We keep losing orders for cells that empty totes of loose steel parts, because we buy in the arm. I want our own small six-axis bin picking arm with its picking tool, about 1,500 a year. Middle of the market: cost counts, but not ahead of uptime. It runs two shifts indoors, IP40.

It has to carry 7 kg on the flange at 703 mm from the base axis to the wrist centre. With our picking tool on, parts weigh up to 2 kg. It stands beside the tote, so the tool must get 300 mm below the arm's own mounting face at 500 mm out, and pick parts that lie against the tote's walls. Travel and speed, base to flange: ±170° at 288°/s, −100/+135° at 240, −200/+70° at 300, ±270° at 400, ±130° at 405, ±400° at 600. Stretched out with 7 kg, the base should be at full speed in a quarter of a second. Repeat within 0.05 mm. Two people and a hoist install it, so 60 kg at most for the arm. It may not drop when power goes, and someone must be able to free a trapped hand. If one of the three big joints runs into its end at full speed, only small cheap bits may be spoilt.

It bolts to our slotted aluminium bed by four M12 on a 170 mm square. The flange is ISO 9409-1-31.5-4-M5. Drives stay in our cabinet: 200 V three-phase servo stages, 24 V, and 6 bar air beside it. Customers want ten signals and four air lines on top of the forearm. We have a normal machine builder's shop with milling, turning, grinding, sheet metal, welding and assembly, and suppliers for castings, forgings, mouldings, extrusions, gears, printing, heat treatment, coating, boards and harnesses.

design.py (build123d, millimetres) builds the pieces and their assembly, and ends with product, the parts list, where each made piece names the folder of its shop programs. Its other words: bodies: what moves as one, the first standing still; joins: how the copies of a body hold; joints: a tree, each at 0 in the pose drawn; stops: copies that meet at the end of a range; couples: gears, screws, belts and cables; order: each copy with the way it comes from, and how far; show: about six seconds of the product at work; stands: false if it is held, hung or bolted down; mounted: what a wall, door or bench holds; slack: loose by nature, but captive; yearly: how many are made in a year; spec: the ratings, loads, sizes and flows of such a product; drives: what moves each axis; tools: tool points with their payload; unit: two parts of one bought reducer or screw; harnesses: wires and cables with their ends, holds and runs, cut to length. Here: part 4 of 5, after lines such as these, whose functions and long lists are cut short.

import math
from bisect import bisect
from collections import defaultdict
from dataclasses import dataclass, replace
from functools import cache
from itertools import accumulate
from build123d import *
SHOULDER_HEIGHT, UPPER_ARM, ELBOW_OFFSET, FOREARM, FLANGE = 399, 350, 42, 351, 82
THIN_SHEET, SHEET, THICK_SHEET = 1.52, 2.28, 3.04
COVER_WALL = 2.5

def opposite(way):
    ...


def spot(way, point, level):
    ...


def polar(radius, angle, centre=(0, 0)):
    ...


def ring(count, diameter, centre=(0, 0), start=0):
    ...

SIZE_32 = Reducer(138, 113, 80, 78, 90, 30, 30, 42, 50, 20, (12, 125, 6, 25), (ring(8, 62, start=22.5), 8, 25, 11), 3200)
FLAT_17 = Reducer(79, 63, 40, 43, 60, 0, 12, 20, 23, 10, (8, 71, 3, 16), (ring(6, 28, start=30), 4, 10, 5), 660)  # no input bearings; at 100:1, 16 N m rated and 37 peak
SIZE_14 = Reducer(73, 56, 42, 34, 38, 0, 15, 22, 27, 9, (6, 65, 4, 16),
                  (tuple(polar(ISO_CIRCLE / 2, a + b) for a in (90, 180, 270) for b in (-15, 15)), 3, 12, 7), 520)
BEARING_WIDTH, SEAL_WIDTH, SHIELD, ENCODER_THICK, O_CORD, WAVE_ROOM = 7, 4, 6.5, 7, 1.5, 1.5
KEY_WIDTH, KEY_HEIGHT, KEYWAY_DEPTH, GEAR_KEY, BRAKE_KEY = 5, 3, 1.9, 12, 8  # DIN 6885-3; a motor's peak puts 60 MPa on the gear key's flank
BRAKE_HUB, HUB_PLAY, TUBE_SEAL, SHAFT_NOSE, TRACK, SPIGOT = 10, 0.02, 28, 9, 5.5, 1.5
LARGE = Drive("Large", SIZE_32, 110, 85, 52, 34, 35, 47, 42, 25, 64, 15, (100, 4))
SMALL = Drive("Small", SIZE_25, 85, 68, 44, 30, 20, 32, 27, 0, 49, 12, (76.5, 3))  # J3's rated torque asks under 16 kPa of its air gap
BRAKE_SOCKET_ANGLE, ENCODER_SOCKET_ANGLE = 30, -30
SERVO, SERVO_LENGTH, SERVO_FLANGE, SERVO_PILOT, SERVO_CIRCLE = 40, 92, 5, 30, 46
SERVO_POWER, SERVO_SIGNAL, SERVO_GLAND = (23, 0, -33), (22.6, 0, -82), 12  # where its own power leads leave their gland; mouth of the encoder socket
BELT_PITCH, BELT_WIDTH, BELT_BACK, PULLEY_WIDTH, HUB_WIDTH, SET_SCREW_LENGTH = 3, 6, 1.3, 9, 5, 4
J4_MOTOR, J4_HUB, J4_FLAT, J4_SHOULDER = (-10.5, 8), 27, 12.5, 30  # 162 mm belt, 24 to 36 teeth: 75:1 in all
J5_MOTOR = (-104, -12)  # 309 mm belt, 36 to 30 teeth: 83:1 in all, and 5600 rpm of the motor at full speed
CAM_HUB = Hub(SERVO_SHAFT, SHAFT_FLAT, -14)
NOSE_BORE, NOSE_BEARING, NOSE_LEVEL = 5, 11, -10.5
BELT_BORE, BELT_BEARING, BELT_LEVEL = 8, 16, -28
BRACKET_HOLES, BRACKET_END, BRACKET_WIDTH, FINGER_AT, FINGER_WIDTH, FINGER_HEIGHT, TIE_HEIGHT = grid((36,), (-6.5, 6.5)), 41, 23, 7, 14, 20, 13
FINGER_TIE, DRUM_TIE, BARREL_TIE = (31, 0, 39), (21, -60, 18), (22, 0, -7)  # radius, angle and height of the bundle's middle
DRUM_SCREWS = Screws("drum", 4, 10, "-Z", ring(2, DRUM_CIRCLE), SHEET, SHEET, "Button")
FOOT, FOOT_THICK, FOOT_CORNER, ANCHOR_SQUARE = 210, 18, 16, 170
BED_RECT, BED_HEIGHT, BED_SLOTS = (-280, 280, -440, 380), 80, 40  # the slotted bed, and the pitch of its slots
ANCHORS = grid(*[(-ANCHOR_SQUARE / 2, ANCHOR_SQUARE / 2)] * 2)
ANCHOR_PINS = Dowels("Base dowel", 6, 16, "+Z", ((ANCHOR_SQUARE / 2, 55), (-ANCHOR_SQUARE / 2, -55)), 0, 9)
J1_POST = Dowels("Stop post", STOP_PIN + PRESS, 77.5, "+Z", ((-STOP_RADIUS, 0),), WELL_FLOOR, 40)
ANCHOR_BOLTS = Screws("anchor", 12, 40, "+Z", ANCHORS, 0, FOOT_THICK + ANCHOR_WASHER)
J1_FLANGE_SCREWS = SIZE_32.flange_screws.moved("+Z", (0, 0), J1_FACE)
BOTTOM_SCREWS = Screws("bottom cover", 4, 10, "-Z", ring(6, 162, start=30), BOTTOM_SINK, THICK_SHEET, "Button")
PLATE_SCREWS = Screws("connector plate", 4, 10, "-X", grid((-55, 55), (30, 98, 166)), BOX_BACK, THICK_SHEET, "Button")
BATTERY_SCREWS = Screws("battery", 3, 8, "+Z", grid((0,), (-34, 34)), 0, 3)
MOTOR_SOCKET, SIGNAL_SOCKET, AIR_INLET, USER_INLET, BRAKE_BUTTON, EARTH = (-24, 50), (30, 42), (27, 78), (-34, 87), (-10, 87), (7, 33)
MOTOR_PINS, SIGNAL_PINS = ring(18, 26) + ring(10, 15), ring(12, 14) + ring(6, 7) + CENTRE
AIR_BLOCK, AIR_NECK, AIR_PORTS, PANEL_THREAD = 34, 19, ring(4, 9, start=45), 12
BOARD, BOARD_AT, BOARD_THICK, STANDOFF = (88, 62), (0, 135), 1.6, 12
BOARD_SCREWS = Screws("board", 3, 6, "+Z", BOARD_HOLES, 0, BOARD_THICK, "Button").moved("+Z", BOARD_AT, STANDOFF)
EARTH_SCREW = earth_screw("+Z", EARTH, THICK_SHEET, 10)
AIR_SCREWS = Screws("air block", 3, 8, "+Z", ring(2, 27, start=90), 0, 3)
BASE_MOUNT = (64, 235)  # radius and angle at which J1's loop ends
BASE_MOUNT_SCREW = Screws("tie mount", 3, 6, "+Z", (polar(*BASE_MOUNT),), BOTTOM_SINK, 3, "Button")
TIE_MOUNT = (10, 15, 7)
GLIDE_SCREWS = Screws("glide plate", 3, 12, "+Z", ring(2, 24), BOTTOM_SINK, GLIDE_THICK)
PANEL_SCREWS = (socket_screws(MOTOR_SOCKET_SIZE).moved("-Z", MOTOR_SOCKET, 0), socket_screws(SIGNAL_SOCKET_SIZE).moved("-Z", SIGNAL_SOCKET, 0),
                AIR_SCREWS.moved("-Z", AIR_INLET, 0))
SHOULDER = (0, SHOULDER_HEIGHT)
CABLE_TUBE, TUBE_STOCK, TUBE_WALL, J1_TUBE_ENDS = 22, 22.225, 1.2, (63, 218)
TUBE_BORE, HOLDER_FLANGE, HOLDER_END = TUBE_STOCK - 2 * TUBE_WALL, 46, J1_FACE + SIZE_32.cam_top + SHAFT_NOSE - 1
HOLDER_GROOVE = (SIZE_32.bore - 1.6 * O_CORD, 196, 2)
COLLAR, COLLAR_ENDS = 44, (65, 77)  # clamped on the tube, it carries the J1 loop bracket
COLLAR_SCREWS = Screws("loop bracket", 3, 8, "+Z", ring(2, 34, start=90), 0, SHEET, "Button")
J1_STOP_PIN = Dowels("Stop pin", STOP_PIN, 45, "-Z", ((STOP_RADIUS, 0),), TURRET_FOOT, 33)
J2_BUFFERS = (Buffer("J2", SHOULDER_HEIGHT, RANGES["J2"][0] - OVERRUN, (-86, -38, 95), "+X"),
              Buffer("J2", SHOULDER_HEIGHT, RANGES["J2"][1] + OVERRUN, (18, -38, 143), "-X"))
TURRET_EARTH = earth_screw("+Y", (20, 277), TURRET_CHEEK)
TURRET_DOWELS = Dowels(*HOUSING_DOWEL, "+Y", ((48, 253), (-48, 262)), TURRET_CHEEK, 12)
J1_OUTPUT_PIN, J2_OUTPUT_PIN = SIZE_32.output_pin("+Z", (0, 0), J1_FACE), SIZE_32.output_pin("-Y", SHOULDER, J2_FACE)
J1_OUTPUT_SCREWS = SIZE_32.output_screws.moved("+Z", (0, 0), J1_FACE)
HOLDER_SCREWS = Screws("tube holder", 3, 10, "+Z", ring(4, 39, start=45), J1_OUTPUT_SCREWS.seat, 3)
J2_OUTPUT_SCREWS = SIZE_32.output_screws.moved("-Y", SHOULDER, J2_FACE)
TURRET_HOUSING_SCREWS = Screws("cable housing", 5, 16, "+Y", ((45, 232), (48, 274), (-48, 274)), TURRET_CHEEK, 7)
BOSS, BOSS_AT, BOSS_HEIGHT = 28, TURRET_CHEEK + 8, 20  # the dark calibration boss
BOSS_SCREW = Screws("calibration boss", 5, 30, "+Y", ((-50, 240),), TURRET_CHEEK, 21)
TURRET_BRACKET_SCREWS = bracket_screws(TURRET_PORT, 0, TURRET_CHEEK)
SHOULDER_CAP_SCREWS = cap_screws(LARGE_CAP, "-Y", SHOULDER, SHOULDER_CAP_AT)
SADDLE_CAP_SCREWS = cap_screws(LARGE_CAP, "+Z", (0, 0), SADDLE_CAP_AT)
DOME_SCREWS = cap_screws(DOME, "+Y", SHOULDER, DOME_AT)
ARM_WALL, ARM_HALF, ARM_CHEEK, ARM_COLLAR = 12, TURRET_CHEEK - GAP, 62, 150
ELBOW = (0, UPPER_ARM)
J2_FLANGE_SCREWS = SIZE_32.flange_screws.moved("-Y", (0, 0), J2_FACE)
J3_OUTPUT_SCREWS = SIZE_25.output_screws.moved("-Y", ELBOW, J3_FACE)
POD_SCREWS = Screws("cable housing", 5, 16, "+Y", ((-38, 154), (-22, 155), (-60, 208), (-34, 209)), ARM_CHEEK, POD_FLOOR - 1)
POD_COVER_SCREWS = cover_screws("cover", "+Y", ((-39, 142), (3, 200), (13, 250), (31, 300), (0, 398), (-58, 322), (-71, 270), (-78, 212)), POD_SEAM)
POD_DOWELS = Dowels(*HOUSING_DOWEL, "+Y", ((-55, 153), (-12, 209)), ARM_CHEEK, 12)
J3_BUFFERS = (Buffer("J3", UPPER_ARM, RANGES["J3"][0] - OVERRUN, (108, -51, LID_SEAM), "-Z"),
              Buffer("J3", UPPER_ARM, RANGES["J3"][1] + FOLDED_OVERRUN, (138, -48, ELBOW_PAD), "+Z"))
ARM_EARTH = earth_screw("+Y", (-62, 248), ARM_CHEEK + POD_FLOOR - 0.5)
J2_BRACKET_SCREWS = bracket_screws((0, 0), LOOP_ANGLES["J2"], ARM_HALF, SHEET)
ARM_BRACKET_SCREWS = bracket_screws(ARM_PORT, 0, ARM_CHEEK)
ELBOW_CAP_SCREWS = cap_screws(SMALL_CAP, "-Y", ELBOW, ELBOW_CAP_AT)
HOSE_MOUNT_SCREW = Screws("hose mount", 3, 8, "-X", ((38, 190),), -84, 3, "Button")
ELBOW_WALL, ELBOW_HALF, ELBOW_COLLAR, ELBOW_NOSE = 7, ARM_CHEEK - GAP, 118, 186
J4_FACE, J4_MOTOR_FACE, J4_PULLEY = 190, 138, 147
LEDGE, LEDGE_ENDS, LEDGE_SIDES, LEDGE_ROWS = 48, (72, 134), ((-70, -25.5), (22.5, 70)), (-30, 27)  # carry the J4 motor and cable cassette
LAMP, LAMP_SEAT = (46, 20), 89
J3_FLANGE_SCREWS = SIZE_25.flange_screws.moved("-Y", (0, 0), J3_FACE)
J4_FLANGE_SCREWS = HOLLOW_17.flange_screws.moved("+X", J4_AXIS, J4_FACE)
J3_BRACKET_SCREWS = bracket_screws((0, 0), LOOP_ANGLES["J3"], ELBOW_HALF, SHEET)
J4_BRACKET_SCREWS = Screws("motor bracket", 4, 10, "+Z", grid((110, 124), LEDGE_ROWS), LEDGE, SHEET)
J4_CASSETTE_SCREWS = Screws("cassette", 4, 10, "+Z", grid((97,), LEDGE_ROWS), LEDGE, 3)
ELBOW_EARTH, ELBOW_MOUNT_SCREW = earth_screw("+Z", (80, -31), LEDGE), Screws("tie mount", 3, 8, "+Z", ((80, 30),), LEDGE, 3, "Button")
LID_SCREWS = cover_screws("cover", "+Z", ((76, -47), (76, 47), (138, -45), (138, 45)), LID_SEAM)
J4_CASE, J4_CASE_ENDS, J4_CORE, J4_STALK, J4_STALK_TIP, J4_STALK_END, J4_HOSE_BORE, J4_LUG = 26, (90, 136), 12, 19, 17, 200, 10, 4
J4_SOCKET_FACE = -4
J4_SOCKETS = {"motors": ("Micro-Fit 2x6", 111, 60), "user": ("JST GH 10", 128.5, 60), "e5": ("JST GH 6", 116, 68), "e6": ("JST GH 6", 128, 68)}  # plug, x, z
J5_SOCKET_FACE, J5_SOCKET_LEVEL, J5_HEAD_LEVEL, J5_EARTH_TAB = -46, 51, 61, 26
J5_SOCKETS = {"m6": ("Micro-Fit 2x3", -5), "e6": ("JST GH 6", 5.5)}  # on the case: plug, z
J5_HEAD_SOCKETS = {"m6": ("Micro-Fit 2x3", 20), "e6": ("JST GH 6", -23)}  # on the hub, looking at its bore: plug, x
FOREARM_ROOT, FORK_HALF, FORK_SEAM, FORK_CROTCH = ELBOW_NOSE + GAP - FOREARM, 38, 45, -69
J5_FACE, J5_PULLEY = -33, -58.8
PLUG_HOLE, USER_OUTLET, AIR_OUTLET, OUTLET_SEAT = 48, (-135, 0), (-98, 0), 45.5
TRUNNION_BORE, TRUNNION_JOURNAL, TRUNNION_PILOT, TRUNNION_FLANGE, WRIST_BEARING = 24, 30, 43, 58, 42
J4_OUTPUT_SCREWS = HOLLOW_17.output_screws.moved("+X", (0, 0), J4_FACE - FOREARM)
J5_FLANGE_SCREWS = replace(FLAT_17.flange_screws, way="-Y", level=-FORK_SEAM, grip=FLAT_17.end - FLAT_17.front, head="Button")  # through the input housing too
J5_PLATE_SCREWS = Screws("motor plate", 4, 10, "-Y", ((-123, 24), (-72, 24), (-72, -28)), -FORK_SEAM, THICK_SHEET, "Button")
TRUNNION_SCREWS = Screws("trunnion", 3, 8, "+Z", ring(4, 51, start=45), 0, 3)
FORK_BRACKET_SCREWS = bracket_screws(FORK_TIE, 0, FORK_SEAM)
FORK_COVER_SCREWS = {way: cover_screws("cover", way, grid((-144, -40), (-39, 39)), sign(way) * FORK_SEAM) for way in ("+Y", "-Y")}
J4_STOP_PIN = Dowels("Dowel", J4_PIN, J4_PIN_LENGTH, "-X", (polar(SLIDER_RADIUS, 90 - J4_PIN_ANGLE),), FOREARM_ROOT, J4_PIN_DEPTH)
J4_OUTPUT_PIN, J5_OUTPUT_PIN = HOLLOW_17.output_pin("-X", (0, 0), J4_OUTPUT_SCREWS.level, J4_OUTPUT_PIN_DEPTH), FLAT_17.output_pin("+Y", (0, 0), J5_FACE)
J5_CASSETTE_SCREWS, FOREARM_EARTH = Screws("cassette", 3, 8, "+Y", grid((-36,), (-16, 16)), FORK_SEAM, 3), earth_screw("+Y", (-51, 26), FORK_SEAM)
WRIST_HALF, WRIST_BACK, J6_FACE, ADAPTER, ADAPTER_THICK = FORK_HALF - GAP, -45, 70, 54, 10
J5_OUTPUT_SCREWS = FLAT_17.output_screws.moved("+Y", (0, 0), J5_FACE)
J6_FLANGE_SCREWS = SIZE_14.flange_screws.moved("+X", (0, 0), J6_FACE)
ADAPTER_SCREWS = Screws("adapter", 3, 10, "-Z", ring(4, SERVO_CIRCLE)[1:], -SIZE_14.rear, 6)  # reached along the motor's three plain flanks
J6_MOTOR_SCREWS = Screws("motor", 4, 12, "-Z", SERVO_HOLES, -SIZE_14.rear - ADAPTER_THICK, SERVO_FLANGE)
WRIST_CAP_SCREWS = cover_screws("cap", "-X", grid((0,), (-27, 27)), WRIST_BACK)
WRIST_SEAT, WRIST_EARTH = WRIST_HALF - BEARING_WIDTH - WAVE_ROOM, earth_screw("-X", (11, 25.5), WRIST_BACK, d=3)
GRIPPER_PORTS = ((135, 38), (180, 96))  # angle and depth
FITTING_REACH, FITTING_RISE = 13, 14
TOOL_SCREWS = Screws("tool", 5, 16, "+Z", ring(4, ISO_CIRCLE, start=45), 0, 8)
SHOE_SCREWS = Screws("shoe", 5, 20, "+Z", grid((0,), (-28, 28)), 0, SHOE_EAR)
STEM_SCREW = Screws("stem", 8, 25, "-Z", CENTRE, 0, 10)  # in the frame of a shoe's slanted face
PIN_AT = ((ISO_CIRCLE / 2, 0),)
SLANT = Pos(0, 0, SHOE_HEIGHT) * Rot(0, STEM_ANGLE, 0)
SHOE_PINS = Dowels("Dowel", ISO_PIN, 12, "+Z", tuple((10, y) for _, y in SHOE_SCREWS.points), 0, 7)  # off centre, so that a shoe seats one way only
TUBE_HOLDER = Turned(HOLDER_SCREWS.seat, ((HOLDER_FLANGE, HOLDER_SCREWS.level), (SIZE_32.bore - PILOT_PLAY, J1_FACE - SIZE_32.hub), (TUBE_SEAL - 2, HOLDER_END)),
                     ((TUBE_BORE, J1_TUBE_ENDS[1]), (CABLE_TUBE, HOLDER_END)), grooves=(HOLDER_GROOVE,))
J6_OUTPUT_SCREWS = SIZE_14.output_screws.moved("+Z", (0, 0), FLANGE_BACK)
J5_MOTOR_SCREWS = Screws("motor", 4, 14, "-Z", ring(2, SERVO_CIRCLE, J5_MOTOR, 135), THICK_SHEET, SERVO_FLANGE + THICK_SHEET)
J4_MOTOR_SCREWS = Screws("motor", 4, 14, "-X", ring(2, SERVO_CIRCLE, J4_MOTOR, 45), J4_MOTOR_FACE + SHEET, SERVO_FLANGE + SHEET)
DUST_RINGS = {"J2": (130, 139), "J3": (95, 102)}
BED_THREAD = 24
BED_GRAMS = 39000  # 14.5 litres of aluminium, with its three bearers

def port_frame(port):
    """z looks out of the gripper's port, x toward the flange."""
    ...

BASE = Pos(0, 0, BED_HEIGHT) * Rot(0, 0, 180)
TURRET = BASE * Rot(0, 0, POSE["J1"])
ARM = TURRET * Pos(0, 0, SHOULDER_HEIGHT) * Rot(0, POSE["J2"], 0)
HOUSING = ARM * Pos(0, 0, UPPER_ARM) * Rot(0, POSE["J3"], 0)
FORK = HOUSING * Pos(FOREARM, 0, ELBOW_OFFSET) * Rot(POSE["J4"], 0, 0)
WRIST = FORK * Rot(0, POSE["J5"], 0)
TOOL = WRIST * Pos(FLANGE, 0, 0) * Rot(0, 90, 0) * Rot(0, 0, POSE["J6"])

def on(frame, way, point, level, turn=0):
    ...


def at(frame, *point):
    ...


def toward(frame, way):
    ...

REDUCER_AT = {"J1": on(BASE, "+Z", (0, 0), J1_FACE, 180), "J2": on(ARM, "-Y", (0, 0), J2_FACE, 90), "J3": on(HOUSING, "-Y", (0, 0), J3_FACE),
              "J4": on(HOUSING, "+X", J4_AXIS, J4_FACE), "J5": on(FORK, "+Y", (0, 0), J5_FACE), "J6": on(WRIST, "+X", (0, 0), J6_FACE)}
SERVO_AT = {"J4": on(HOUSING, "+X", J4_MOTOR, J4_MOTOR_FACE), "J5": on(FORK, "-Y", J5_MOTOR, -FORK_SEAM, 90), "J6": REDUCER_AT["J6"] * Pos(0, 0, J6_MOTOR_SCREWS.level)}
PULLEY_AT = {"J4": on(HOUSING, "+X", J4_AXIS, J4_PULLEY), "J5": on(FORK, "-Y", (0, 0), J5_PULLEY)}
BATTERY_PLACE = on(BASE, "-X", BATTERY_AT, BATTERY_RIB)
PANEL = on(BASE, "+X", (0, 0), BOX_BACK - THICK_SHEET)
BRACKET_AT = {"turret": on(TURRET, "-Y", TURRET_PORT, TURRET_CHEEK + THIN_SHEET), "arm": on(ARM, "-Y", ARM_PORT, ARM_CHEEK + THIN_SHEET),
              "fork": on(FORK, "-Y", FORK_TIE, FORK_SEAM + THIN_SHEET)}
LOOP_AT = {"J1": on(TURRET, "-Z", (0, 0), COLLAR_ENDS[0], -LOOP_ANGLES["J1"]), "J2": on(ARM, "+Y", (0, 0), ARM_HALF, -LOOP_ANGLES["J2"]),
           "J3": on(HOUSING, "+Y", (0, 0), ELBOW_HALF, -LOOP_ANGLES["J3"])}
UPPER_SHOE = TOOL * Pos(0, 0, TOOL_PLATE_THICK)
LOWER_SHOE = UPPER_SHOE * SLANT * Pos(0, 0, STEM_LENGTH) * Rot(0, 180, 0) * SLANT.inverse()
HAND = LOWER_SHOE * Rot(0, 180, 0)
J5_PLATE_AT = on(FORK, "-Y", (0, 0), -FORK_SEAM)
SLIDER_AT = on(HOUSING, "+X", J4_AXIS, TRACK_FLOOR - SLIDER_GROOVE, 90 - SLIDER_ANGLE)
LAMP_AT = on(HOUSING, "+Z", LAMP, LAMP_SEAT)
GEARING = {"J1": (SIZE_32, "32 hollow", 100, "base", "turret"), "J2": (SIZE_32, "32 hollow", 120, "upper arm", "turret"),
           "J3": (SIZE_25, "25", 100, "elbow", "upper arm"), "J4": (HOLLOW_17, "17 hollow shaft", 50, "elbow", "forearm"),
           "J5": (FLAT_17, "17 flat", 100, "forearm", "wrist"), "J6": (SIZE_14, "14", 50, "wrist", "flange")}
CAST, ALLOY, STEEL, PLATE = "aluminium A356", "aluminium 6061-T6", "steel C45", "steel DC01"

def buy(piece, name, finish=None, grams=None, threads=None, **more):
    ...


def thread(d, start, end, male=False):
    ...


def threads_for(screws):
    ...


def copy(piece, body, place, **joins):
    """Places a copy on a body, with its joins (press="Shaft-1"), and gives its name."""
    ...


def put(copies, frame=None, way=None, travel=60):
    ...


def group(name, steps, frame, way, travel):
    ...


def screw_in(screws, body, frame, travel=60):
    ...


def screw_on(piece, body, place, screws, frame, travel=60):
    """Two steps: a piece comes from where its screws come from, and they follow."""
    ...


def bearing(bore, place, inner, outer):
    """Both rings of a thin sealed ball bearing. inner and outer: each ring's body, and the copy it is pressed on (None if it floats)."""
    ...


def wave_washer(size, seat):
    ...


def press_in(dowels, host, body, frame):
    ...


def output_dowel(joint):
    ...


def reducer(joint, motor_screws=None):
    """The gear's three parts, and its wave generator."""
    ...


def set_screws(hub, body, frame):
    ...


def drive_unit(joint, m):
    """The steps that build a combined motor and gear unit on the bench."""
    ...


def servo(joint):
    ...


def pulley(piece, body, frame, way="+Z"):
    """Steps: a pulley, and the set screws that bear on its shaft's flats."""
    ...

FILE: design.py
def j5_gear():
    """The steps that give the J5 gear its input shaft."""
    frame, (*gear, wave_generator) = REDUCER_AT["J5"], reducer("J5")
    level, shaft = lambda z: frame * Pos(0, 0, z), copy("J5 input shaft", "J5 input", frame)
    return [put(gear), output_dowel("J5"),
            *group("J5 input set", [put(shaft), put(wave_generator, frame, "+Z"), *set_screws(CAM_HUB, "J5 input", frame),
                                    put(bearing(NOSE_BORE, level(NOSE_LEVEL), ("J5 input", shaft), ("wrist", None)), frame, "+Z"),
                                    put(bearing(BELT_BORE, level(BELT_LEVEL), ("J5 input", shaft), ("forearm", None)), frame, "-Z")], frame, "-Z", 60),
            put(copy(buy("J5 O-ring", f"ORING {FLAT_17.pilot}x1"), "forearm", level(-FLAT_17.rear - 0.4)), frame, "-Z"),
            put(copy("J5 input housing", "forearm", frame), frame, "-Z")]


def j6_unit():
    """The motor takes its adapter and the wave generator in plain view; then the greased gear is eased over it."""
    frame, (*gear, wave_generator) = REDUCER_AT["J6"], reducer("J6", ADAPTER_SCREWS)
    return [put(servo("J6")), put(copy(buy("J6 motor O-ring", f"ORING {SERVO_PILOT}x1"), "wrist", SERVO_AT["J6"] * Pos(0, 0, 0.4)), frame, "+Z"),
            put(copy("J6 adapter", "wrist", frame), frame, "+Z"), screw_in(J6_MOTOR_SCREWS, "wrist", frame, 110),
            put(wave_generator, frame, "+Z"), *set_screws(CAM_HUB, "J6 rotor", frame),
            put(copy(buy("J6 O-ring", f"ORING {SIZE_14.pilot}x1"), "wrist", frame * Pos(0, 0, -SIZE_14.rear - 0.4)), frame, "+Z"),
            put(gear, frame, "+Z"), screw_in(ADAPTER_SCREWS, "wrist", frame, 110)]


def belt(joint, length, angle):
    piece = buy(f"{joint} belt", f"timing belt {length}-3GT-{BELT_WIDTH}", "black rubber", length // 50, material="rubber CR")
    return {"put": [copy(piece, GEARING[joint][3], PULLEY_AT[joint] * Rot(0, 0, angle))], "in_place": "threaded"}


def panel_part(piece, name, finish, grams, depth):
    return buy(piece, name, finish, grams, [thread(PANEL_THREAD, (0, 0, 0), (0, 0, -depth), male=True)])


def tie_mount(screw, body, frame, turn=0):
    return screw_on("Tie mount", body, on(frame, screw.way, screw.points[0], screw.level, turn), screw, frame)


def cap(piece, screws, centre, body, frame):
    return screw_on(piece, body, on(frame, screws.way, centre, screws.level), screws, frame)


def buffers(sockets, casting, body, frame):
    return [put(copy(f"{buffer.joint} buffer", body, frame * buffer.place, press=casting), frame * buffer.place, "+Z", 50) for buffer in sockets]


def cassette(joint, ways, grams, case, hub, **hub_joins):
    """Both parts of a flat cable cassette. case and hub: the body and place of each."""
    name = f"clock spring flat cable cassette, {ways} ways, 300 V 2 A, with screened pairs and a 10 A earth track"
    part = lambda piece: buy(f"{joint} cassette {piece}", name, "black plastic", grams / 2)
    return [copy(part("case"), *case), copy(part("hub"), *hub, **hub_joins)]


def cable_bracket(name, screws, body, frame):
    return screw_on("Cable bracket", body, BRACKET_AT[name], screws, frame)


def loop_drum(joint, screws, body, frame):
    place = LOOP_AT[joint]
    steps = [put(copy("Drum bracket", body, place)), put(copy("Loop drum", body, place * Rot(0, 0, DRUM_TIE[1])), place, "+Z"), screw_in(DRUM_SCREWS, body, place)]
    return *group(f"{joint} drum set", steps, place, "+Z", 60), screw_in(screws, body, frame)


def dust_ring(joint, casting, body, frame, level):
    piece = buy(f"{joint} dust ring", "self-adhesive felt ring {} x {} x 2.5".format(*DUST_RINGS[joint]), "white felt", 1, material="felt")
    return put(copy(piece, body, on(frame, "+Y", (0, 0), level), glue=casting), frame, "+Y", 30)  # drawn squeezed to the gap


def lock_nuts(screws, level, body, frame):
    way = opposite(screws.way)
    return put([copy("Lock nut M4", body, on(frame, way, p, level)) for p in screws.points], frame, way)


def earth(piece, screw, body, frame):
    return put(copy(buy(piece, f"ISO7380 M{screw.d}x{screw.length}", "zinc steel"), body, on(frame, screw.way, screw.points[0], screw.seat)), frame, screw.way)


def anchor(piece, point, level):
    return {"put": [copy(piece, "base", on(BASE, "+Z", point, level))], "path": [[0, 0, 50], toward(BASE, (0, 6 * point[1], 0))]}


PANEL_DEPTH = 12
buy("Anchor washer", f"ISO7089 M{ANCHOR_BOLTS.d}", "zinc steel")
buy("Anchor bolt", f"ISO4762 M{ANCHOR_BOLTS.d}x{ANCHOR_BOLTS.length}", "zinc steel")
buy("Bed", "aluminium T-slot machine bed 560 x 820 x 80, slot 8", "aluminium", BED_GRAMS,
    [{"male": False, "d": ANCHOR_BOLTS.d, "pitch": 1.75, "from": [*p, 0], "to": [*p, -BED_THREAD]} for p in ANCHORS])
buy("Tie mount", "screw-on cable tie mount 15 x 10", "white plastic", 1, material="PA6")
buy("Air block", "four-way bulkhead block with push-in ports for 3 mm hose", "dark grey plastic", 25)
buy("Motor socket", "M40 flange socket, 28 poles, 400 V 10 A", "nickel", 160)
buy("Signal socket", "M23 flange socket, 19 poles, screened", "nickel", 45)
buy("Battery", "lithium encoder battery pack 3.6 V 2.6 Ah with lead", "black plastic", 30)
buy("Stop pin", f"hardened dowel pin ISO 8734 {J1_STOP_PIN.d} x {J1_STOP_PIN.length}", "steel", material="bearing steel 100Cr6")
for pins in (J4_STOP_PIN, J1_OUTPUT_PIN, TURRET_DOWELS, ANCHOR_PINS):
    buy(pins.piece, f"ISO2338 {pins.d}x{pins.length}")
for piece, length in (("Gear key", GEAR_KEY), ("Brake key", BRAKE_KEY)):
    buy(piece, f"parallel key DIN 6885-3 A {KEY_WIDTH} x {KEY_HEIGHT} x {length}", "steel", material=STEEL)
buy("Set screw", f"ISO4026 M3x{SET_SCREW_LENGTH}")
buy("Lock nut M4", "ISO10511 M4")
buy("Tube seal", f"rotary seal with outer lip FKM {CABLE_TUBE} x {TUBE_SEAL} x {SEAL_WIDTH}", "black rubber", 1, material="rubber FKM")
HOLDER_O_RING = 27.5
buy("Holder O-ring", f"ORING {HOLDER_O_RING}x{O_CORD}")
buy("Tube bush", "push-in edge bush for 20 mm tube bore", "black plastic", 0.5, material="PA6")
buy("Clamp collar", f"slit clamp collar {CABLE_TUBE} x {COLLAR} x 12 with its screw and two M3 face holes", "blackened steel", 100, threads_for(COLLAR_SCREWS))
buy("Shaft end cap", "sealing end cap NBR 25 x 4", "black rubber", 2, material="rubber NBR")
buy("Output end cap", f"sealing end cap NBR {SIZE_32.bore} x {SEAL_WIDTH}", "black rubber", 3, material="rubber NBR")
buy("Blanking plug", f"rubber blanking plug {PLUG_HOLE}", "black rubber", 9, material="rubber NBR")
buy("Friction ring", "friction ring for the magnet gripper", "#1f4fb0 plastic", 6, material="TPU")
buy("Elbow fitting", "push-in elbow fitting M5, 6 mm hose", "nickel", 8, [thread(5, (0, 0, 0), (0, 0, -4), male=True)])
buy("Standoff", f"STANDOFF M3x{STANDOFF}")  # self-clinching; its head, pressed flush into the sheet, is left off
panel_part("User socket", "M12 panel socket, 12 poles, with cap", "black plastic", 20, PANEL_DEPTH)
panel_part("Brake button", "push button M12, momentary, recessed in a guard collar, 24 V 3 A", "black plastic", 10, PANEL_DEPTH)
panel_part("Lamp", "LED signal lamp M12, 24 V 20 mA", "grey plastic", 10, PANEL_DEPTH)
buy("Panel nut", "panel nut M12 x 1, 18 across flats", "zinc steel", 8, [thread(PANEL_THREAD, (0, 0, 0), (0, 0, 6))])
MAGNET_GRIPPER = "double-acting pneumatic magnet gripper, 40 mm cylinder, 6 bar, holds 130 N"
buy("Gripper body", MAGNET_GRIPPER, "grey paint", 420, [*(thread(5, (*p, 0), (*p, 12)) for p in SHOE_SCREWS.points),
                                                        *(thread(5, at(port_frame(p), 0, 0, 0), at(port_frame(p), 0, 0, -5)) for p in GRIPPER_PORTS)])
buy("Gripper magnet", MAGNET_GRIPPER, "steel", 180)

ORDER = [
    # base and J1
    put(copy("Base", "base", BASE)), press_in(J1_POST, "Base-1", "base", BASE),
    *group("J1 unit", drive_unit("J1", LARGE), BASE, "+Z", 160),
    screw_in(J1_FLANGE_SCREWS, "base", BASE),
    *group("turret set", [put(copy("Turret", "turret", TURRET)), *(press_in(pins, "Turret-1", "turret", TURRET) for pins in (J1_STOP_PIN, TURRET_DOWELS)),
                          *buffers(J2_BUFFERS, "Turret-1", "turret", TURRET)], TURRET, "+Z", 60),
    screw_in(J1_OUTPUT_SCREWS, "turret", TURRET, 280),
    *group("tube set", [
        put(copy("Tube holder", "turret", TURRET)), put(copy("J1 cable tube", "turret", TURRET, press="Tube holder-1"), TURRET, "-Z"),
        put(copy("Holder O-ring", "turret", TURRET * Pos(0, 0, HOLDER_GROOVE[1] - HOLDER_GROOVE[2] / 2)), TURRET, "-Z", 150),
        put(copy("Tube seal", "turret", TURRET * Pos(0, 0, HOLDER_END - SEAL_WIDTH), press="J1 cable tube-1"), TURRET, "-Z", 150),
        put(copy("Tube bush", "turret", on(TURRET, "+Z", (0, 0), TUBE_HOLDER.top), press="Tube holder-1"), TURRET, "+Z")], TURRET, "+Z", 400),
    screw_in(HOLDER_SCREWS, "turret", TURRET, 280),
    put(copy("Clamp collar", "turret", LOOP_AT["J1"], clamp="J1 cable tube-1"), TURRET, "-Z", 100),
    put(copy("Tube bush", "turret", on(TURRET, "-Z", (0, 0), J1_TUBE_ENDS[0]), press="J1 cable tube-1"), TURRET, "-Z", 100),
    *screw_on("J1 loop bracket", "turret", LOOP_AT["J1"], COLLAR_SCREWS, LOOP_AT["J1"], 100),
    *cable_bracket("turret", TURRET_BRACKET_SCREWS, "turret", TURRET),
    # the main harness is soldered to its sockets on the bench, drawn up the tube through the open saddle, and tied at the turret's port
    {"group": "connector set", "steps": [
        put(copy("Connector plate", "base", PANEL)),
        put([copy("Standoff", "base", PANEL * Pos(*p), press="Connector plate-1") for p in BOARD_SCREWS.points], PANEL, "-Z"),
        *(step for piece, point, screws in zip(("Motor socket", "Signal socket", "Air block"), (MOTOR_SOCKET, SIGNAL_SOCKET, AIR_INLET), PANEL_SCREWS)
          for step in screw_on(piece, "base", on(PANEL, "-Z", point, 0), screws, PANEL)),
        put([copy("User socket", "base", on(PANEL, "-Z", USER_INLET, 0)), copy("Brake button", "base", on(PANEL, "-Z", BRAKE_BUTTON, 0))], PANEL, "-Z"),
        put([copy("Panel nut", "base", on(PANEL, "+Z", p, THICK_SHEET)) for p in (USER_INLET, BRAKE_BUTTON)], PANEL, "+Z"),
        earth("Earth stud", EARTH_SCREW, "base", PANEL), lock_nuts(EARTH_SCREW, 0, "base", PANEL),
        *screw_on("Encoder board", "base", PANEL * Pos(*BOARD_AT, STANDOFF), BOARD_SCREWS, PANEL)]},
    earth("Earth screw", TURRET_EARTH, "turret", TURRET),
    *cap("Large cap", SADDLE_CAP_SCREWS, (0, 0), "turret", TURRET),
    # upper arm and J2
    *group("upper arm set", [
        put(copy("Upper arm", "upper arm", ARM)),
        *group("J2 unit", drive_unit("J2", LARGE), ARM, "-Y", 160),
        screw_in(J2_FLANGE_SCREWS, "upper arm", ARM), *buffers(J3_BUFFERS, "Upper arm-1", "upper arm", ARM), press_in(POD_DOWELS, "Upper arm-1", "upper arm", ARM),
        dust_ring("J2", "Upper arm-1", "upper arm", ARM, ARM_HALF),
        *loop_drum("J2", J2_BRACKET_SCREWS, "upper arm", ARM),
        *cable_bracket("arm", ARM_BRACKET_SCREWS, "upper arm", ARM),
        *tie_mount(HOSE_MOUNT_SCREW, "upper arm", ARM, 90)], TURRET, "+Y", 220),
    screw_in(J2_OUTPUT_SCREWS, "turret", TURRET),
    *cap("Large cap", SHOULDER_CAP_SCREWS, SHOULDER, "turret", TURRET),
    # elbow housing, J3 and J4
    *group("elbow set", [
        put(copy("Elbow housing", "elbow", HOUSING)),
        *group("J3 unit", drive_unit("J3", SMALL), HOUSING, "-Y", 130),
        screw_in(J3_FLANGE_SCREWS, "elbow", HOUSING),
        dust_ring("J3", "Elbow housing-1", "elbow", HOUSING, ELBOW_HALF),
        *loop_drum("J3", J3_BRACKET_SCREWS, "elbow", HOUSING)], ARM, "+Y", 180),
    screw_in(J3_OUTPUT_SCREWS, "upper arm", ARM),
    *cap("Small cap", ELBOW_CAP_SCREWS, ELBOW, "upper arm", ARM),
    {"group": "J4 motor set", "steps": [
        put(servo("J4")), put(copy("J4 motor bracket", "elbow", HOUSING), HOUSING, "+X", 110),
        screw_in(J4_MOTOR_SCREWS, "elbow", HOUSING, 110),
        lock_nuts(J4_MOTOR_SCREWS, J4_MOTOR_SCREWS.level, "elbow", HOUSING),
        *pulley("J4 motor pulley", "J4 rotor", on(HOUSING, "+X", J4_MOTOR, J4_PULLEY)),
        belt("J4", 162, math.degrees(math.atan2(J4_MOTOR[1] - ELBOW_OFFSET, J4_MOTOR[0])))]},
    # the belt goes in hanging on the motor; the cassette's stalk, and then the gear's flangeless pulley, pass into its slack loop
    {"put": ["@J4 motor set"], "path": [toward(HOUSING, (0, 5.5, 0)), toward(HOUSING, (0, 0, 130))]},
    {"put": cassette("J4", 34, 70, ("elbow", HOUSING), ("forearm", on(FORK, "+X", (0, 0), -FOREARM))), "path": [toward(HOUSING, (-53, 0, 0)), toward(HOUSING, (0, 0, 80))]},
    screw_in(J4_CASSETTE_SCREWS, "elbow", HOUSING),
    *group("J4 gear set", [put(reducer("J4")), *pulley("J4 pulley", "J4 input", PULLEY_AT["J4"], "-Z")], HOUSING, "+X", 60),
    screw_in(J4_FLANGE_SCREWS, "elbow", HOUSING),
    screw_in(J4_BRACKET_SCREWS, "elbow", HOUSING),
    *tie_mount(ELBOW_MOUNT_SCREW, "elbow", HOUSING),
    # forearm and J5
    put(copy("J4 stop slider", "J4 stop", SLIDER_AT), HOUSING, "+X", 20),
    *group("forearm set", [put(copy("Forearm", "forearm", FORK)), *(press_in(pins, "Forearm-1", "forearm", FORK) for pins in (J4_STOP_PIN, J4_OUTPUT_PIN))], FORK, "+X", 60),
    screw_in(J4_OUTPUT_SCREWS, "forearm", FORK, 220),
    put(copy("Blanking plug", "forearm", on(FORK, "+X", (0, 0), FORK_CROTCH - 0.2), press="Forearm-1"), FORK, "+X", 130),
    *group("wrist set", [put(copy("Wrist body", "wrist", WRIST)), earth("Wrist earth screw", WRIST_EARTH, "wrist", WRIST),
                         *screw_on("Wrist cap", "wrist", WRIST, WRIST_CAP_SCREWS, WRIST)], FORK, "+X", 130),
    *group("J5 gear set", j5_gear(), FORK, "-Y", 60), screw_in(J5_FLANGE_SCREWS, "forearm", FORK), screw_in(J5_OUTPUT_SCREWS, "wrist", WRIST, 100),
    put(copy(wave_washer("Wrist", WRIST_BEARING), "wrist", on(WRIST, "+Y", (0, 0), WRIST_SEAT, 90)), WRIST, "+Y"),
    put(bearing(TRUNNION_JOURNAL, on(WRIST, "-Y", (0, 0), WRIST_HALF), ("forearm", None), ("wrist", None)), WRIST, "+Y"),
    *screw_on("Trunnion", "forearm", on(FORK, "+Y", (0, 0), FORK_SEAM), TRUNNION_SCREWS, on(FORK, "+Y", (0, 0), FORK_SEAM)),
    *pulley("J5 pulley", "J5 input", PULLEY_AT["J5"]),
    *group("J5 motor set", [
        put(servo("J5")), put(copy("J5 motor plate", "forearm", J5_PLATE_AT), FORK, "-Y"),
        screw_in(J5_MOTOR_SCREWS, "forearm", J5_PLATE_AT, 110), lock_nuts(J5_MOTOR_SCREWS, J5_MOTOR_SCREWS.level, "forearm", J5_PLATE_AT),
        *pulley("J5 motor pulley", "J5 rotor", on(FORK, "-Y", J5_MOTOR, J5_PULLEY, 90))], FORK, "-Y", 120),
    belt("J5", 309, math.degrees(math.atan2(J5_MOTOR[1], J5_MOTOR[0]))),

    screw_in(J5_PLATE_SCREWS, "forearm", FORK),
    *cable_bracket("fork", FORK_BRACKET_SCREWS, "forearm", FORK),
    *group("user outlet", [put(copy("User socket", "forearm", on(FORK, "+Z", USER_OUTLET, OUTLET_SEAT)))], FORK, "+Z", 60),
    # J6 and the flange
    *group("J6 unit", j6_unit(), WRIST, "+X", 130),
    screw_in(J6_FLANGE_SCREWS, "wrist", WRIST),
    *group("flange set", [put(copy("Tool flange", "flange", TOOL)),
                          put(copy("Dowel", "flange", on(TOOL, "+Z", PIN_AT[0], -5.5), press="Tool flange-1"), TOOL, "+Z")], TOOL, "+Z", 60),
    screw_in(J6_OUTPUT_SCREWS, "flange", TOOL),
    put(cassette("J5", 12, 30, ("forearm", FORK), ("wrist", WRIST), press="Servo stator-3"), FORK, "+Y"), screw_in(J5_CASSETTE_SCREWS, "forearm", FORK),
    earth("Earth screw", FOREARM_EARTH, "forearm", FORK), earth("Earth screw", ELBOW_EARTH, "elbow", HOUSING),
    # the main harness is led on and tied link by link; each cable housing is slipped over its upper end
    put(copy("Turret cable housing", "turret", TURRET), TURRET, "+Y"),
    screw_in(TURRET_HOUSING_SCREWS, "turret", TURRET),
    *screw_on("Calibration boss", "turret", on(TURRET, "+Y", BOSS_SCREW.points[0], BOSS_AT), BOSS_SCREW, TURRET),
    put(copy("Arm cable housing", "upper arm", ARM), ARM, "+Y"),
    screw_in(POD_SCREWS, "upper arm", ARM), earth("Earth screw", ARM_EARTH, "upper arm", ARM),
    *group("bottom cover set", [put(copy("Bottom cover", "base", BASE)), *tie_mount(BASE_MOUNT_SCREW, "base", BASE, BASE_MOUNT[1] + 90),
                                *screw_on("Glide plate", "base", BASE, GLIDE_SCREWS, BASE)], BASE, "-Z", 60),
    screw_in(BOTTOM_SCREWS, "base", BASE),
    *screw_on("Battery", "base", BATTERY_PLACE, BATTERY_SCREWS, BATTERY_PLACE, 200),
    put("@connector set", BASE, "-X"),
    screw_in(PLATE_SCREWS, "base", BASE),
    *screw_on("Air block", "forearm", on(FORK, "+Z", AIR_OUTLET, OUTLET_SEAT), AIR_SCREWS, on(FORK, "+Z", AIR_OUTLET, OUTLET_SEAT)),
    # covers
    *cap("Shoulder dome", DOME_SCREWS, SHOULDER, "turret", TURRET),
    *screw_on("Arm cover", "upper arm", ARM, POD_COVER_SCREWS, ARM),
    *group("elbow cover set", [put(copy("Elbow cover", "elbow", HOUSING)), put(copy("Lamp", "elbow", LAMP_AT), HOUSING, "+Z"),
                               put(copy("Panel nut", "elbow", on(HOUSING, "-Z", LAMP, LAMP_SEAT - COVER_WALL)), HOUSING, "-Z")], HOUSING, "+Z", 60),
    screw_in(LID_SCREWS, "elbow", HOUSING),
    *screw_on("Fork cover", "forearm", FORK, FORK_COVER_SCREWS["+Y"], FORK),
    *screw_on("Fork cover", "forearm", FORK * Rot(180, 0, 0), FORK_COVER_SCREWS["-Y"], FORK),
    # the arm is set on the bed, and takes its tool
    *group("bed set", [put(copy("Bed", "base", Pos(0, 0, BED_HEIGHT))), press_in(ANCHOR_PINS, "Bed-1", "base", BASE)], BASE, "-Z", 60),
    *(anchor(piece, p, level) for piece, level in (("Anchor washer", FOOT_THICK), ("Anchor bolt", ANCHOR_BOLTS.seat)) for p in ANCHORS),
    *group("tool plate set", [put(copy("Tool plate", "flange", TOOL)), press_in(SHOE_PINS, "Tool plate-1", "flange", UPPER_SHOE)], TOOL, "+Z", 60),
    screw_in(TOOL_SCREWS, "flange", TOOL),
    *group("tool", [
        put(copy("Stem", "flange", UPPER_SHOE * SLANT)),
        *(step for shoe in (UPPER_SHOE, LOWER_SHOE) for step in screw_on("Stem shoe", "flange", shoe, STEM_SCREW, shoe * SLANT)),
        *group("gripper set", [put([copy("Gripper body", "flange", HAND), copy("Gripper magnet", "magnet", HAND)]),
                               press_in(SHOE_PINS, "Gripper body-1", "flange", LOWER_SHOE)], HAND, "+Z", 60),
        screw_in(SHOE_SCREWS, "flange", LOWER_SHOE),
        put(copy("Friction ring", "flange", HAND, press="Gripper body-1"), HAND, "+Z"),
        *(put(copy("Elbow fitting", "flange", HAND * port_frame(p)), HAND * port_frame(p), "+Z", 30) for p in GRIPPER_PORTS)], TOOL, "+Z", 40),
    screw_in(SHOE_SCREWS, "flange", UPPER_SHOE),
]

# ================================================================ wiring
# The cabinet, with its drives, contactors and stop buttons, is left out. A stop takes away motor and brake power.
#   200 V three-phase, one servo stage for each axis: motor socket pins 1 to 24 (U, V, W, PE), 4.4 A for J1 and J2, 2.6 A for J3, 1.1 A for J4 to J6
#   24 V 0.2 A: signal socket to board J7; feeds the board's converter
#   24 V brake line, 2.2 A, switched in the cabinet: fuses of 2 A and 1 A, a 40 V clamp that lets the brakes close at once, board J8 to the six brakes and the lamp
#   24 V release line, 2.2 A: live only while the cabinet's key switch is on, and reaches the brake line through the guarded button (J9)
#   5 V 1 A and the 3.6 V battery (J10, behind a fuse and a diode): board J1 to J6 to the encoders
#   feedback: each encoder has a screened cable, and an RS-485 pair of its own through board J11 to its servo stage
#   earth: a screw on the connector plate and on each link up to the wrist, in AWG20 throughout; 0.07 ohm from the socket to the wrist
#   ten user signals of 24 V 0.5 A and four air lines of 5 bar: connector plate to the top of the forearm
# The main harness ends at the J4 cassette. Its hub's leads serve the forearm and the J5 cassette, whose hub serves the wrist.
def end(piece, by, frame, point, out, row=None, **more):
    return {"on": piece, "by": by, "at": at(frame, *point), "out": toward(frame, out), **({"row": toward(frame, row)} if row else {}), **more}


def cups(piece, frame, depth, pins):
    """The solder cups behind a panel part."""
    return end(piece, "solder", frame, (0, 0, -depth), "-Z", pins={str(k): at(frame, *p, -depth) for k, p in enumerate(pins, 1)})


def tie(piece, frame, point, along):
    return {"tie": piece, "at": at(frame, *point), "along": toward(frame, along)}


def breakout(frame, point, along):
    return {"at": at(frame, *point), "along": toward(frame, along)}


def earth_end(piece, screw, frame, out, **more):
    return end(piece, f"ring M{screw.d}", frame, spot(screw.way, screw.points[0], screw.level), out, screw.way, **more)


def on_board(ref):
    return {"board": "Encoder board-1", "ref": ref, "keyed": "numbered sleeves and stepped lengths"}


def via(frame, *points):
    return [at(frame, *p) for p in points]


def coil(frame, *stations):
    """Points about the frame's z axis, from (radius, angle, height)."""
    return via(frame, *((*polar(radius, angle), z) for radius, angle, z in stations))


def coil_tie(piece, frame, station, pitch=0):
    radius, angle, z = station
    return tie(piece, frame, (*polar(radius, angle), z), (*polar(1, angle + 90), math.tan(math.radians(pitch))))


def covered(cover, *run):
    return {"via": list(run), "cover": cover}


def motor_ends(k, **more):
    joint = f"J{k}"
    if joint in SERVO_AT:
        return {f"m{k}": end(f"Servo stator-{k - 3}", "lead", SERVO_AT[joint], SERVO_POWER, "-Z", "+Y", pitch=1.4),
                f"e{k}": end(f"Servo encoder-{k - 3}", "JST GH 6", SERVO_AT[joint], SERVO_SIGNAL, "+Z", "+Y", **more)}
    (m, n), frame = (SMALL, 1) if k == 3 else (LARGE, k), REDUCER_AT[joint]
    return {f"m{k}": end(f"{m.name} stator-{n}", "Micro-Fit 2x2", frame, (m.terminal, 0, m.shield_end), "-Z", "+Y", **more),
            f"b{k}": end(f"{m.name} brake-{n}", "JST XH 2", frame * Rot(0, 0, BRAKE_SOCKET_ANGLE), (m.brake / 2, 0, m.brake_end + 4), "+X", "+Y", **more),
            f"e{k}": end(f"{m.name} encoder-{n}", "JST GH 6", frame * Rot(0, 0, ENCODER_SOCKET_ANGLE), (m.encoder / 2, 0, m.encoder_end + 3), "+X", "+Y", **more)}


def cassette_end(piece, plug, frame, point, out, row):
    return end(piece, plug, frame, point, out, row, keyed="numbered sleeves")


ON_BENCH, IN_TURRET, IN_FOREARM, DRAWN_IN = "Encoder board-1", "Earth screw-1", "Earth screw-2", "Earth screw-4"
# The lamp, the user socket and the motors that are shut in have leads of their own, with plug pairs under the covers.
# Each pair: its lead, the copy that it lies at, plug, frame, place, way of the feeding harness
PAIRS = {"m2": ("J2 motor lead", "Arm cable housing-1", "Micro-Fit 2x3", ARM, (-9, 85, 184), "+Z"),
         "e2": ("J2 encoder lead", "Arm cable housing-1", "PicoBlade 6", ARM, (-22, 77, 238), "+Z"),
         "m3": ("J3 motor lead", "Elbow housing-1", "Micro-Fit 2x2", HOUSING, (60, 44, 56), "+X"),
         "m4": ("J4 motor lead", "Elbow housing-1", "Micro-Fit 2x3", HOUSING, (68, -22, 57), "+Y"),
         "lamp": ("Lamp lead", "Elbow housing-1", "PicoBlade 2", HOUSING, (38, -8, 66), "+Y"),
         "m5": ("J5 motor lead", "Servo encoder-2", "Micro-Fit 2x3", FORK, (-100, 52, -12), "-X"),
         "e5": ("J5 encoder lead", "Forearm-1", "PicoBlade 6", FORK, (-104, 51, -28), "+X"),
         "user out": ("User lead", "Forearm-1", "PicoBlade 10", FORK, (-142, 48, 2), "+Z")}
MOTOR_WIRES = {1: ("AWG20", 4.4, 0.5), 2: ("AWG20", 4.4, 0.5), 3: ("AWG22", 2.6, 0.4), **dict.fromkeys((4, 5, 6), ("AWG26", 1.1, 0.25))}  # size, amps of motor and brake
# Sets of wires, each with its net, size and amps
EARTH_WIRE = [("PE", "AWG20 PTFE flex 600 V green-yellow", 0)]
LAMP_WIRES = [("LAMP", "AWG28 PTFE flex orange", 0.02), ("GND", "AWG28 PTFE flex blue", 0.02)]
USER_WIRES = [(f"USER{k}", "AWG28 PTFE flex white", 0.5) for k in range(1, 11)]


def power_wires(k):
    gauge, amps, _ = MOTOR_WIRES[k]
    return [(f"{phase}{k}", f"{gauge} PTFE flex 600 V {colour}", amps) for phase, colour in zip("UVW", ("brown", "black", "grey"))] + EARTH_WIRE


def brake_wires(k):
    return [(net, f"AWG26 PTFE flex 600 V {colour}", MOTOR_WIRES[k][2]) for net, colour in ((f"BRAKE{1 + (k > 3)}", "orange"), ("GND", "blue"))]


def motor_wires(k):
    return power_wires(k) + brake_wires(k)


def link(wires, source, target, source_pin=1, target_pin=1):
    return [[net, f"{source}.{source_pin + k}", f"{target}.{target_pin + k}", size, amps] for k, (net, size, amps) in enumerate(wires)]


def encoder_cable(k, source, source_pin=1):
    cores = (("+5V", "red", 0.08), ("GND", "black", 0.08), (f"A{k}", "green", 0.05), (f"B{k}", "yellow", 0.05), ("VBAT", "violet", 0.01), ("SCREEN", "grey", 0))
    return {"kind": "3x2x0.05 screened twisted pair robot cable", "d": 2.8, "from": source, "to": f"e{k}",
            "cores": [[net, str(source_pin + pin), str(1 + pin), colour, amps] for pin, (net, colour, amps) in enumerate(cores)]}


def pair_end(name, on_lead=False):
    harness, piece, by, frame, point, out = PAIRS[name]
    feeder, plugged = ("Forearm", IN_FOREARM) if frame is FORK else ("Arm", DRAWN_IN)
    return end(piece, by, frame, point, opposite(out) if on_lead else out, "+X" if out == "+Z" else "+Z", mates=f"{feeder}.{name}" if on_lead else f"{harness}.plug",
               keyed="numbered sleeves", after=plugged)


def lead(name, after, ends, *runs, **contents):
    return {"name": name, "after": after, "ends": ends, "runs": list(runs), **contents}


def motor_lead(name, plugged, laid, *way, **holds):
    """A lead that is on its motor from the bench, and is laid as the motor goes in."""
    k = int(name[1])
    contents = {"cables": [encoder_cable(k, "plug")]} if name[0] == "e" else {"wires": link(motor_wires(k) if k > 3 else power_wires(k), "plug", name)}
    if name in PAIRS:
        title, plug = PAIRS[name][0], pair_end(name, True)
    else:
        title, (by, x) = f"J6 {'encoder' if name == 'e6' else 'motor'} lead", J5_HEAD_SOCKETS[name]
        plug = cassette_end("J5 cassette hub-1", by, WRIST, (x, J5_HEAD_LEVEL, 0), "-X" if x > 0 else "+X", "+Z")
    run = [name, *way, "plug"]
    return lead(title, laid, {name: motor_ends(k, after=plugged)[name], "plug": plug}, covered("braid", *run) if holds else run, holds=holds, **contents)


def beside_trunk(side):
    """A second tie on the finger in the upper arm's port."""
    return {**tie("Cable bracket-2", BRACKET_AT["arm"], (FINGER_AT, 9 * side, TIE_HEIGHT), "+Z"), "after": "Cable bracket-2"}


panel = lambda point: on(PANEL, "-Z", point, 0)
TWO_PINS, USER_PINS = ring(2, 5), ring(10, 8)
TIE_AT = {"arm": (-2, 0, TIE_HEIGHT), "fork": (2, 0, TIE_HEIGHT)}  # middle of the bundle, where it is not on the bracket's axis at the usual height
TIES = {name: tie(f"Cable bracket-{k}", place, TIE_AT.get(name, (0, 0, TIE_HEIGHT)), "+Z") for k, (name, place) in enumerate(BRACKET_AT.items(), 1)}
FLOOR_WAY = (*polar(1, BASE_MOUNT[1] + 90), 0)
J1_COIL = [(radius, BASE_MOUNT[1] + 45 * k, 24) for k, radius in enumerate((66, 67, 67, 65, 61, 57, 53, 50, 49, 47, 45, 42, 38, 34), 1)]
# where each motor's phases and brake wires end in the main harness: plug and first pin of each
LANDINGS = {1: ("m1", 1, "b1", 1), 2: ("m2", 1, "m2", 5), 3: ("m3", 1, "b3", 1), 4: ("m4", 1, "m4", 5), 5: ("motors", 1, "motors", 5), 6: ("motors", 7, "motors", 11)}
ARM_HARNESS = {
    "name": "Arm", "after": DRAWN_IN,
    "ends": {
        **{name: {**e, "after": ON_BENCH} for name, e in {
            "power": cups("Motor socket-1", panel(MOTOR_SOCKET), 14, MOTOR_PINS), "earth": earth_end("Earth stud-1", EARTH_SCREW, PANEL, "+Y"),
            "user in": cups("User socket-1", panel(USER_INLET), PANEL_DEPTH, USER_PINS), "air in": end("Air block-1", "fitting", panel(AIR_INLET), (0, 0, -7), "-Z"),
            "brakes": on_board("J8"), **{f"s{k}": on_board(f"J{k}") for k in MOTOR_WIRES}}.items()},
        "turret earth": earth_end("Earth screw-1", TURRET_EARTH, TURRET, "-X", after=IN_TURRET),
        "arm earth": earth_end("Earth screw-4", ARM_EARTH, ARM, "-Z"), "elbow earth": earth_end("Earth screw-3", ELBOW_EARTH, HOUSING, "-X"),
        **motor_ends(1), **{name: motor_ends(int(name[1]), keyed="numbered sleeves")[name] for name in ("b3", "e3", "e4")},
        **{name: pair_end(name) for name in ("m2", "e2", "m3", "m4", "lamp")},
        **{name: {**cassette_end("J4 cassette case-1", plug, HOUSING, (x, J4_SOCKET_FACE, z), "+Y", "+X"), "fitted_in_place": name == "motors"} for name, (plug, x, z) in J4_SOCKETS.items()},
        "air out": end("Air block-2", "fitting", FORK, (*AIR_OUTLET, OUTLET_SEAT - 7), "-Z")},
    "holds": {
        "panel": breakout(BASE, (-110, 2, 44), (-1, 0, 1.5)), "board": breakout(BASE, (-120, -14, 98), "+Z"), "drum": breakout(BASE, (-73, -27, 23), FLOOR_WAY),
        "floor": {**tie("Tie mount-3", BASE, (*BASE_MOUNT_SCREW.points[0], 20.5), FLOOR_WAY), "after": "@bottom cover set"},
        "J1": {**coil_tie("J1 loop bracket-1", LOOP_AT["J1"], FINGER_TIE), "after": IN_TURRET}, "turret": {**TIES["turret"], "after": IN_TURRET},
        "J2": coil_tie("Loop drum-1", LOOP_AT["J2"], DRUM_TIE, 8), "arm": TIES["arm"], "J3": coil_tie("Loop drum-2", LOOP_AT["J3"], DRUM_TIE, 8),
        "barrel": {**coil_tie("Drum bracket-1", LOOP_AT["J2"], BARREL_TIE), "after": "Drum bracket-1"},  # looped through its slots on the bench, and drawn tight from outside
        "bay": breakout(HOUSING, (42, 33, 46), (1, -0.1, 0.6)), "elbow": tie("Tie mount-2", HOUSING, (*ELBOW_MOUNT_SCREW.points[0], LEDGE + 11), "+X")},
    "runs": [
        ["power", 60, "panel"], ["earth", 72, at(BASE, -150, 8, 56), "panel"], ["user in", 82, "panel"], ["air in", 80, "panel"],
        ["panel", 60, "board"], ["board", 75, "brakes"], *(["board", length, f"s{k}"] for k, length in enumerate((80, 70, 62, 52, 43, 37), 1)),
        ["panel", 190, *via(BASE, (-93, 10, 34), (-77, 34, 34), (-98, 47, 26), (-121, 32, 23), (-108, 2, 23)), "drum"],  # service loop of every wire: the plate comes 130 out
        ["drum", 98, *via(BASE, (-52, -33, 32), (-40, -14, 58)), "m1"], ["drum", 100, *via(BASE, (-54, -38, 32), (-52, -38, 62), (-48, -28, 86)), "b1"],
        ["drum", 125, *via(BASE, (-52, -28, 38), (-54, -6, 62), (-58, 20, 74), (-44, 25, 81)), "e1"],
        # J1: two turns lie on the glide plate, and open and close by half a turn. From the finger up, the harness turns with its tube
        covered("braid", "drum", 45, "floor", 622, *coil(BASE, *J1_COIL), "J1",
                344, *coil(LOOP_AT["J1"], (35, -40, 39), (35, -78, 38), (27, -112, 31), (12, -138, 18)), *via(TURRET, *((0, 0, z) for z in (65, 90, 130, 180, 222)), (-4, 18, 251)), "turret"),
        # J2 and J3: the harness comes up the cable housing, winds on to the drum, and from its tie screws down into the link
        covered("braid", "turret", 350, *via(TURRET, (-12, 76, 259), (-2, 88, 280), (30, 91, 340)),
                *coil(LOOP_AT["J2"], *((21 + 3 * k, 45 * k - 60, 19) for k in range(6, 0, -1))), "J2",
                117, *coil(LOOP_AT["J2"], *((22, -60 - 50 * k, z) for k, z in enumerate((15, 10, 3, -3, -7), 1))), "barrel",
                266, *via(ARM, (16, 63, -16), (23, 57, 0), (17, 52, 20), (4, 50, 44), (-12, 42, 85), (-35, 17, 142), (-48, 26, 174)), "arm"),
        ["turret", 50, *via(TURRET, (-18, 79, 262), (-12, 79, 277)), "turret earth"],
        ["arm", 90, *via(ARM, (-58, 76, 186), (-66, 80, 214)), "arm earth"],
        ["arm", 88, *via(ARM, (-44, 76, 188), (-28, 86, 205), (-14, 86, 205)), "m2"], ["arm", 130, *via(ARM, (-52, 75, 196), (-54, 77, 240), (-40, 77, 257), (-25, 77, 250)), "e2"],
        covered("braid", "arm", 350, *via(ARM, (-51, 72, 183), (-46, 90, 205), (-2, 94, 275)),
                *coil(LOOP_AT["J3"], *((21 + 3 * k, 45 * k - 60, 18 + 3 * k) for k in range(4, 0, -1))), "J3"),
        covered("braid", "J3", 128, *coil(LOOP_AT["J3"], (23, -108, 11), (23, -146, -1), (20, -190, -11), (20, -250, -15), (34, -305, -19)), "bay"), ["bay", 42, "elbow"],
        ["bay", 65, *via(HOUSING, (54, 31, 44), (48, 27, 28)), "b3"], ["bay", 120, *via(HOUSING, (60, 38, 44), (68, 40, 20), (58, 38, -8), (40, 35, -17)), "e3"],
        ["bay", 90, *via(HOUSING, (62, 22, 46), (78, 18, 30), (74, 15, 12)), "e4"], ["bay", 65, at(HOUSING, 63, 18, 58), "m4"], ["bay", 55, at(HOUSING, 52, 20, 61), "lamp"],
        ["bay", 85, *via(HOUSING, (56, 16, 54), (56, -20, 53)), "elbow earth"],
        ["elbow", 55, *via(HOUSING, (94, 36, 60), (88, 45, 57)), "m3"], *(["elbow", length, name] for name, length in zip(J4_SOCKETS, (47, 67, 57, 67))),
        # the air hoses leave the braid at J3's drum and pass J4 in the cassette's smooth bore, so that all this length shares the twist
        ["J3", 425, *coil(LOOP_AT["J3"], (25, -112, 12), (25, -160, 0), (26, -205, -12), (32, -250, -17)), *via(HOUSING, (44, 30, 16), (54, 10, 34), (76, 0, 42), (110, 0, 42), (150, 0, 42)),
         *via(FORK, (-153, 0, 0), (-137, -8, -2), (-135, -27, 10), (-118, -29, 23), (-102, -11, 19)), "air out"]],
    "wires": [
        *(wire for k, (motor, motor_pin, brake, brake_pin) in LANDINGS.items()
          for wire in link(power_wires(k), "power", motor, 4 * k - 3, motor_pin) + link(brake_wires(k), "brakes", brake, 2 * k - 1, brake_pin)),
        ["PE", "power.25", "earth.1", "1.5 mm2 green-yellow"],
        *(wire for pin, body in enumerate(("turret", "arm", "elbow"), 26) for wire in link(EARTH_WIRE, "power", f"{body} earth", pin)),
        *link(LAMP_WIRES, "brakes", "lamp", 13), *link(USER_WIRES, "user in", "user")],
    "cables": [*(encoder_cable(k, f"s{k}") for k in MOTOR_WIRES), *[{"kind": "PU hose 3x2", "d": 3, "from": "air in", "to": "air out"}] * 4],
}
STALK_END, STALK_RIM = J4_STALK_END - FOREARM, (J4_STALK_TIP + J4_HOSE_BORE) / 4
FOREARM_HARNESS = {
    "name": "Forearm", "after": IN_FOREARM,
    "ends": {
        # the last of the hub's leads is a second one from its earth track
        "hub": end("J4 cassette hub-1", "lead", FORK, (STALK_END, STALK_RIM, 0), "+X", pins={str(k): at(FORK, STALK_END, *polar(STALK_RIM, 4 * (k - 18))) for k in range(1, 36)}),
        **{name: pair_end(name) for name in ("m5", "e5", "user out")}, "earth": earth_end("Earth screw-2", FOREARM_EARTH, FORK, "-X"),
        **{name: cassette_end("J5 cassette case-1", plug, FORK, (J5_SOCKET_FACE, J5_SOCKET_LEVEL, z), "-X", "+Z") for name, (plug, z) in J5_SOCKETS.items()}},
    "holds": {"fork": TIES["fork"]},
    "runs": [covered("braid", "hub", 70, *via(FORK, (-132, 7, 8), (-114, 13, 20)), "fork"),
             ["fork", 65, *via(FORK, (-112, 54, 14), (-119, 54, -4)), "m5"], ["fork", 105, *via(FORK, (-100, 56, 18), (-80, 60, 2), (-80, 55, -20)), "e5"],
             ["fork", 72, *via(FORK, (-112, 52, 25), (-134, 52, 22)), "user out"], ["fork", 65, *via(FORK, (-99, 52, 23), (-76, 52, 23)), "earth"],
             ["fork", 80, *via(FORK, (-98, 54, 15), (-74, 53, -2)), "m6"], ["fork", 80, *via(FORK, (-99, 54, 20), (-78, 56, 9)), "e6"]],
    "wires": [*link(motor_wires(5), "hub", "m5"), *link(motor_wires(6), "hub", "m6", 7), *link(USER_WIRES, "hub", "user out", 13), *link(EARTH_WIRE, "hub", "earth", 35)],
    "cables": [encoder_cable(5, "hub", 23), encoder_cable(6, "hub", 29)],
}
HOSE_TRAIL = ((70, 105, 525), (20, 160, 395), (-60, 240, 265), (-120, 320, 190), (-200, 440, 110), (-305, 560, 65), (-390, 600, 35), (-460, 540, 20), (-450, 440, 15))
HOSE_LOOPS = (((545, 75, 175), (580, 85, 270), (630, 85, 370), (650, 80, 450), (640, 70, 530), (585, 60, 590), (490, 55, 640), (365, 50, 665), (235, 50, 660)),
              ((570, -10, 145), (660, -30, 275), (690, -40, 370), (675, -40, 465), (620, -25, 545), (540, -5, 605), (450, 10, 660), (350, 25, 680), (250, 35, 670)))


def tool_hose(k, lengths, loop):
    """A blue hose from the gripper, in a loop over the arm to its tie, and on to the cell's valve."""
    (y, z), side = HOSE_MOUNT_SCREW.points[0], 7 * k - 10.5
    trail = [at(TURRET, x, across + side, height) for x, across, height in HOSE_TRAIL]
    return {"name": f"Tool hose {k}",
            "ends": {"gripper": end(f"Elbow fitting-{k}", "fitting", HAND * port_frame(GRIPPER_PORTS[k - 1]), (FITTING_RISE, 0, FITTING_REACH), "+X"),
                     "valve": {"by": "open", "at": trail[-1], "out": toward(TURRET, (-0.2, 1, 0))}},
            "holds": {"arm": tie("Tie mount-1", ARM, (HOSE_MOUNT_SCREW.level - TIE_MOUNT[2] - 3.2, y + side, z), "-Z")},
            "runs": [["gripper", lengths[0], *(at(TURRET, *p) for p in loop), "arm", lengths[1], *trail[:-1], "valve"]],
            "cables": [{"kind": "blue PU hose 6x4", "d": 6, "from": "gripper", "to": "valve"}]}


SUPPLY_WIRES = [(net, f"AWG22 PTFE {colour}", amps) for net, colour, amps in
                (("RELEASE", "white", 2.2), ("GND", "blue", 1.2), ("GND", "blue", 1.2), ("BRAKE_IN", "orange", 2.2), ("SUPPLY", "red", 0.2))]
DATA_CORES = [*((f"{line}{k}", colour) for k in MOTOR_WIRES for line, colour in (("A", "green"), ("B", "yellow"))), ("SCREEN", "grey")]
HARNESSES = [
    ARM_HARNESS, FOREARM_HARNESS,
    lead("J2 motor lead", "@J2 unit", {**{name: motor_ends(2, after="Large encoder-2")[name] for name in ("m2", "b2")}, "plug": pair_end("m2", True)},
         ["m2", 55, "shoulder"], ["b2", 55, "shoulder"], covered("braid", "shoulder", 115, at(ARM, -36, 30, 156), "port", 76, *via(ARM, (-42, 74, 171), (-28, 84, 162), (-13, 85, 164)), "plug"),
         holds={"shoulder": breakout(ARM, (-20, 28, 80), (-0.2, 0, 1)), "port": beside_trunk(-1)},
         wires=link(power_wires(2), "plug", "m2") + link(brake_wires(2), "plug", "b2", 5)),
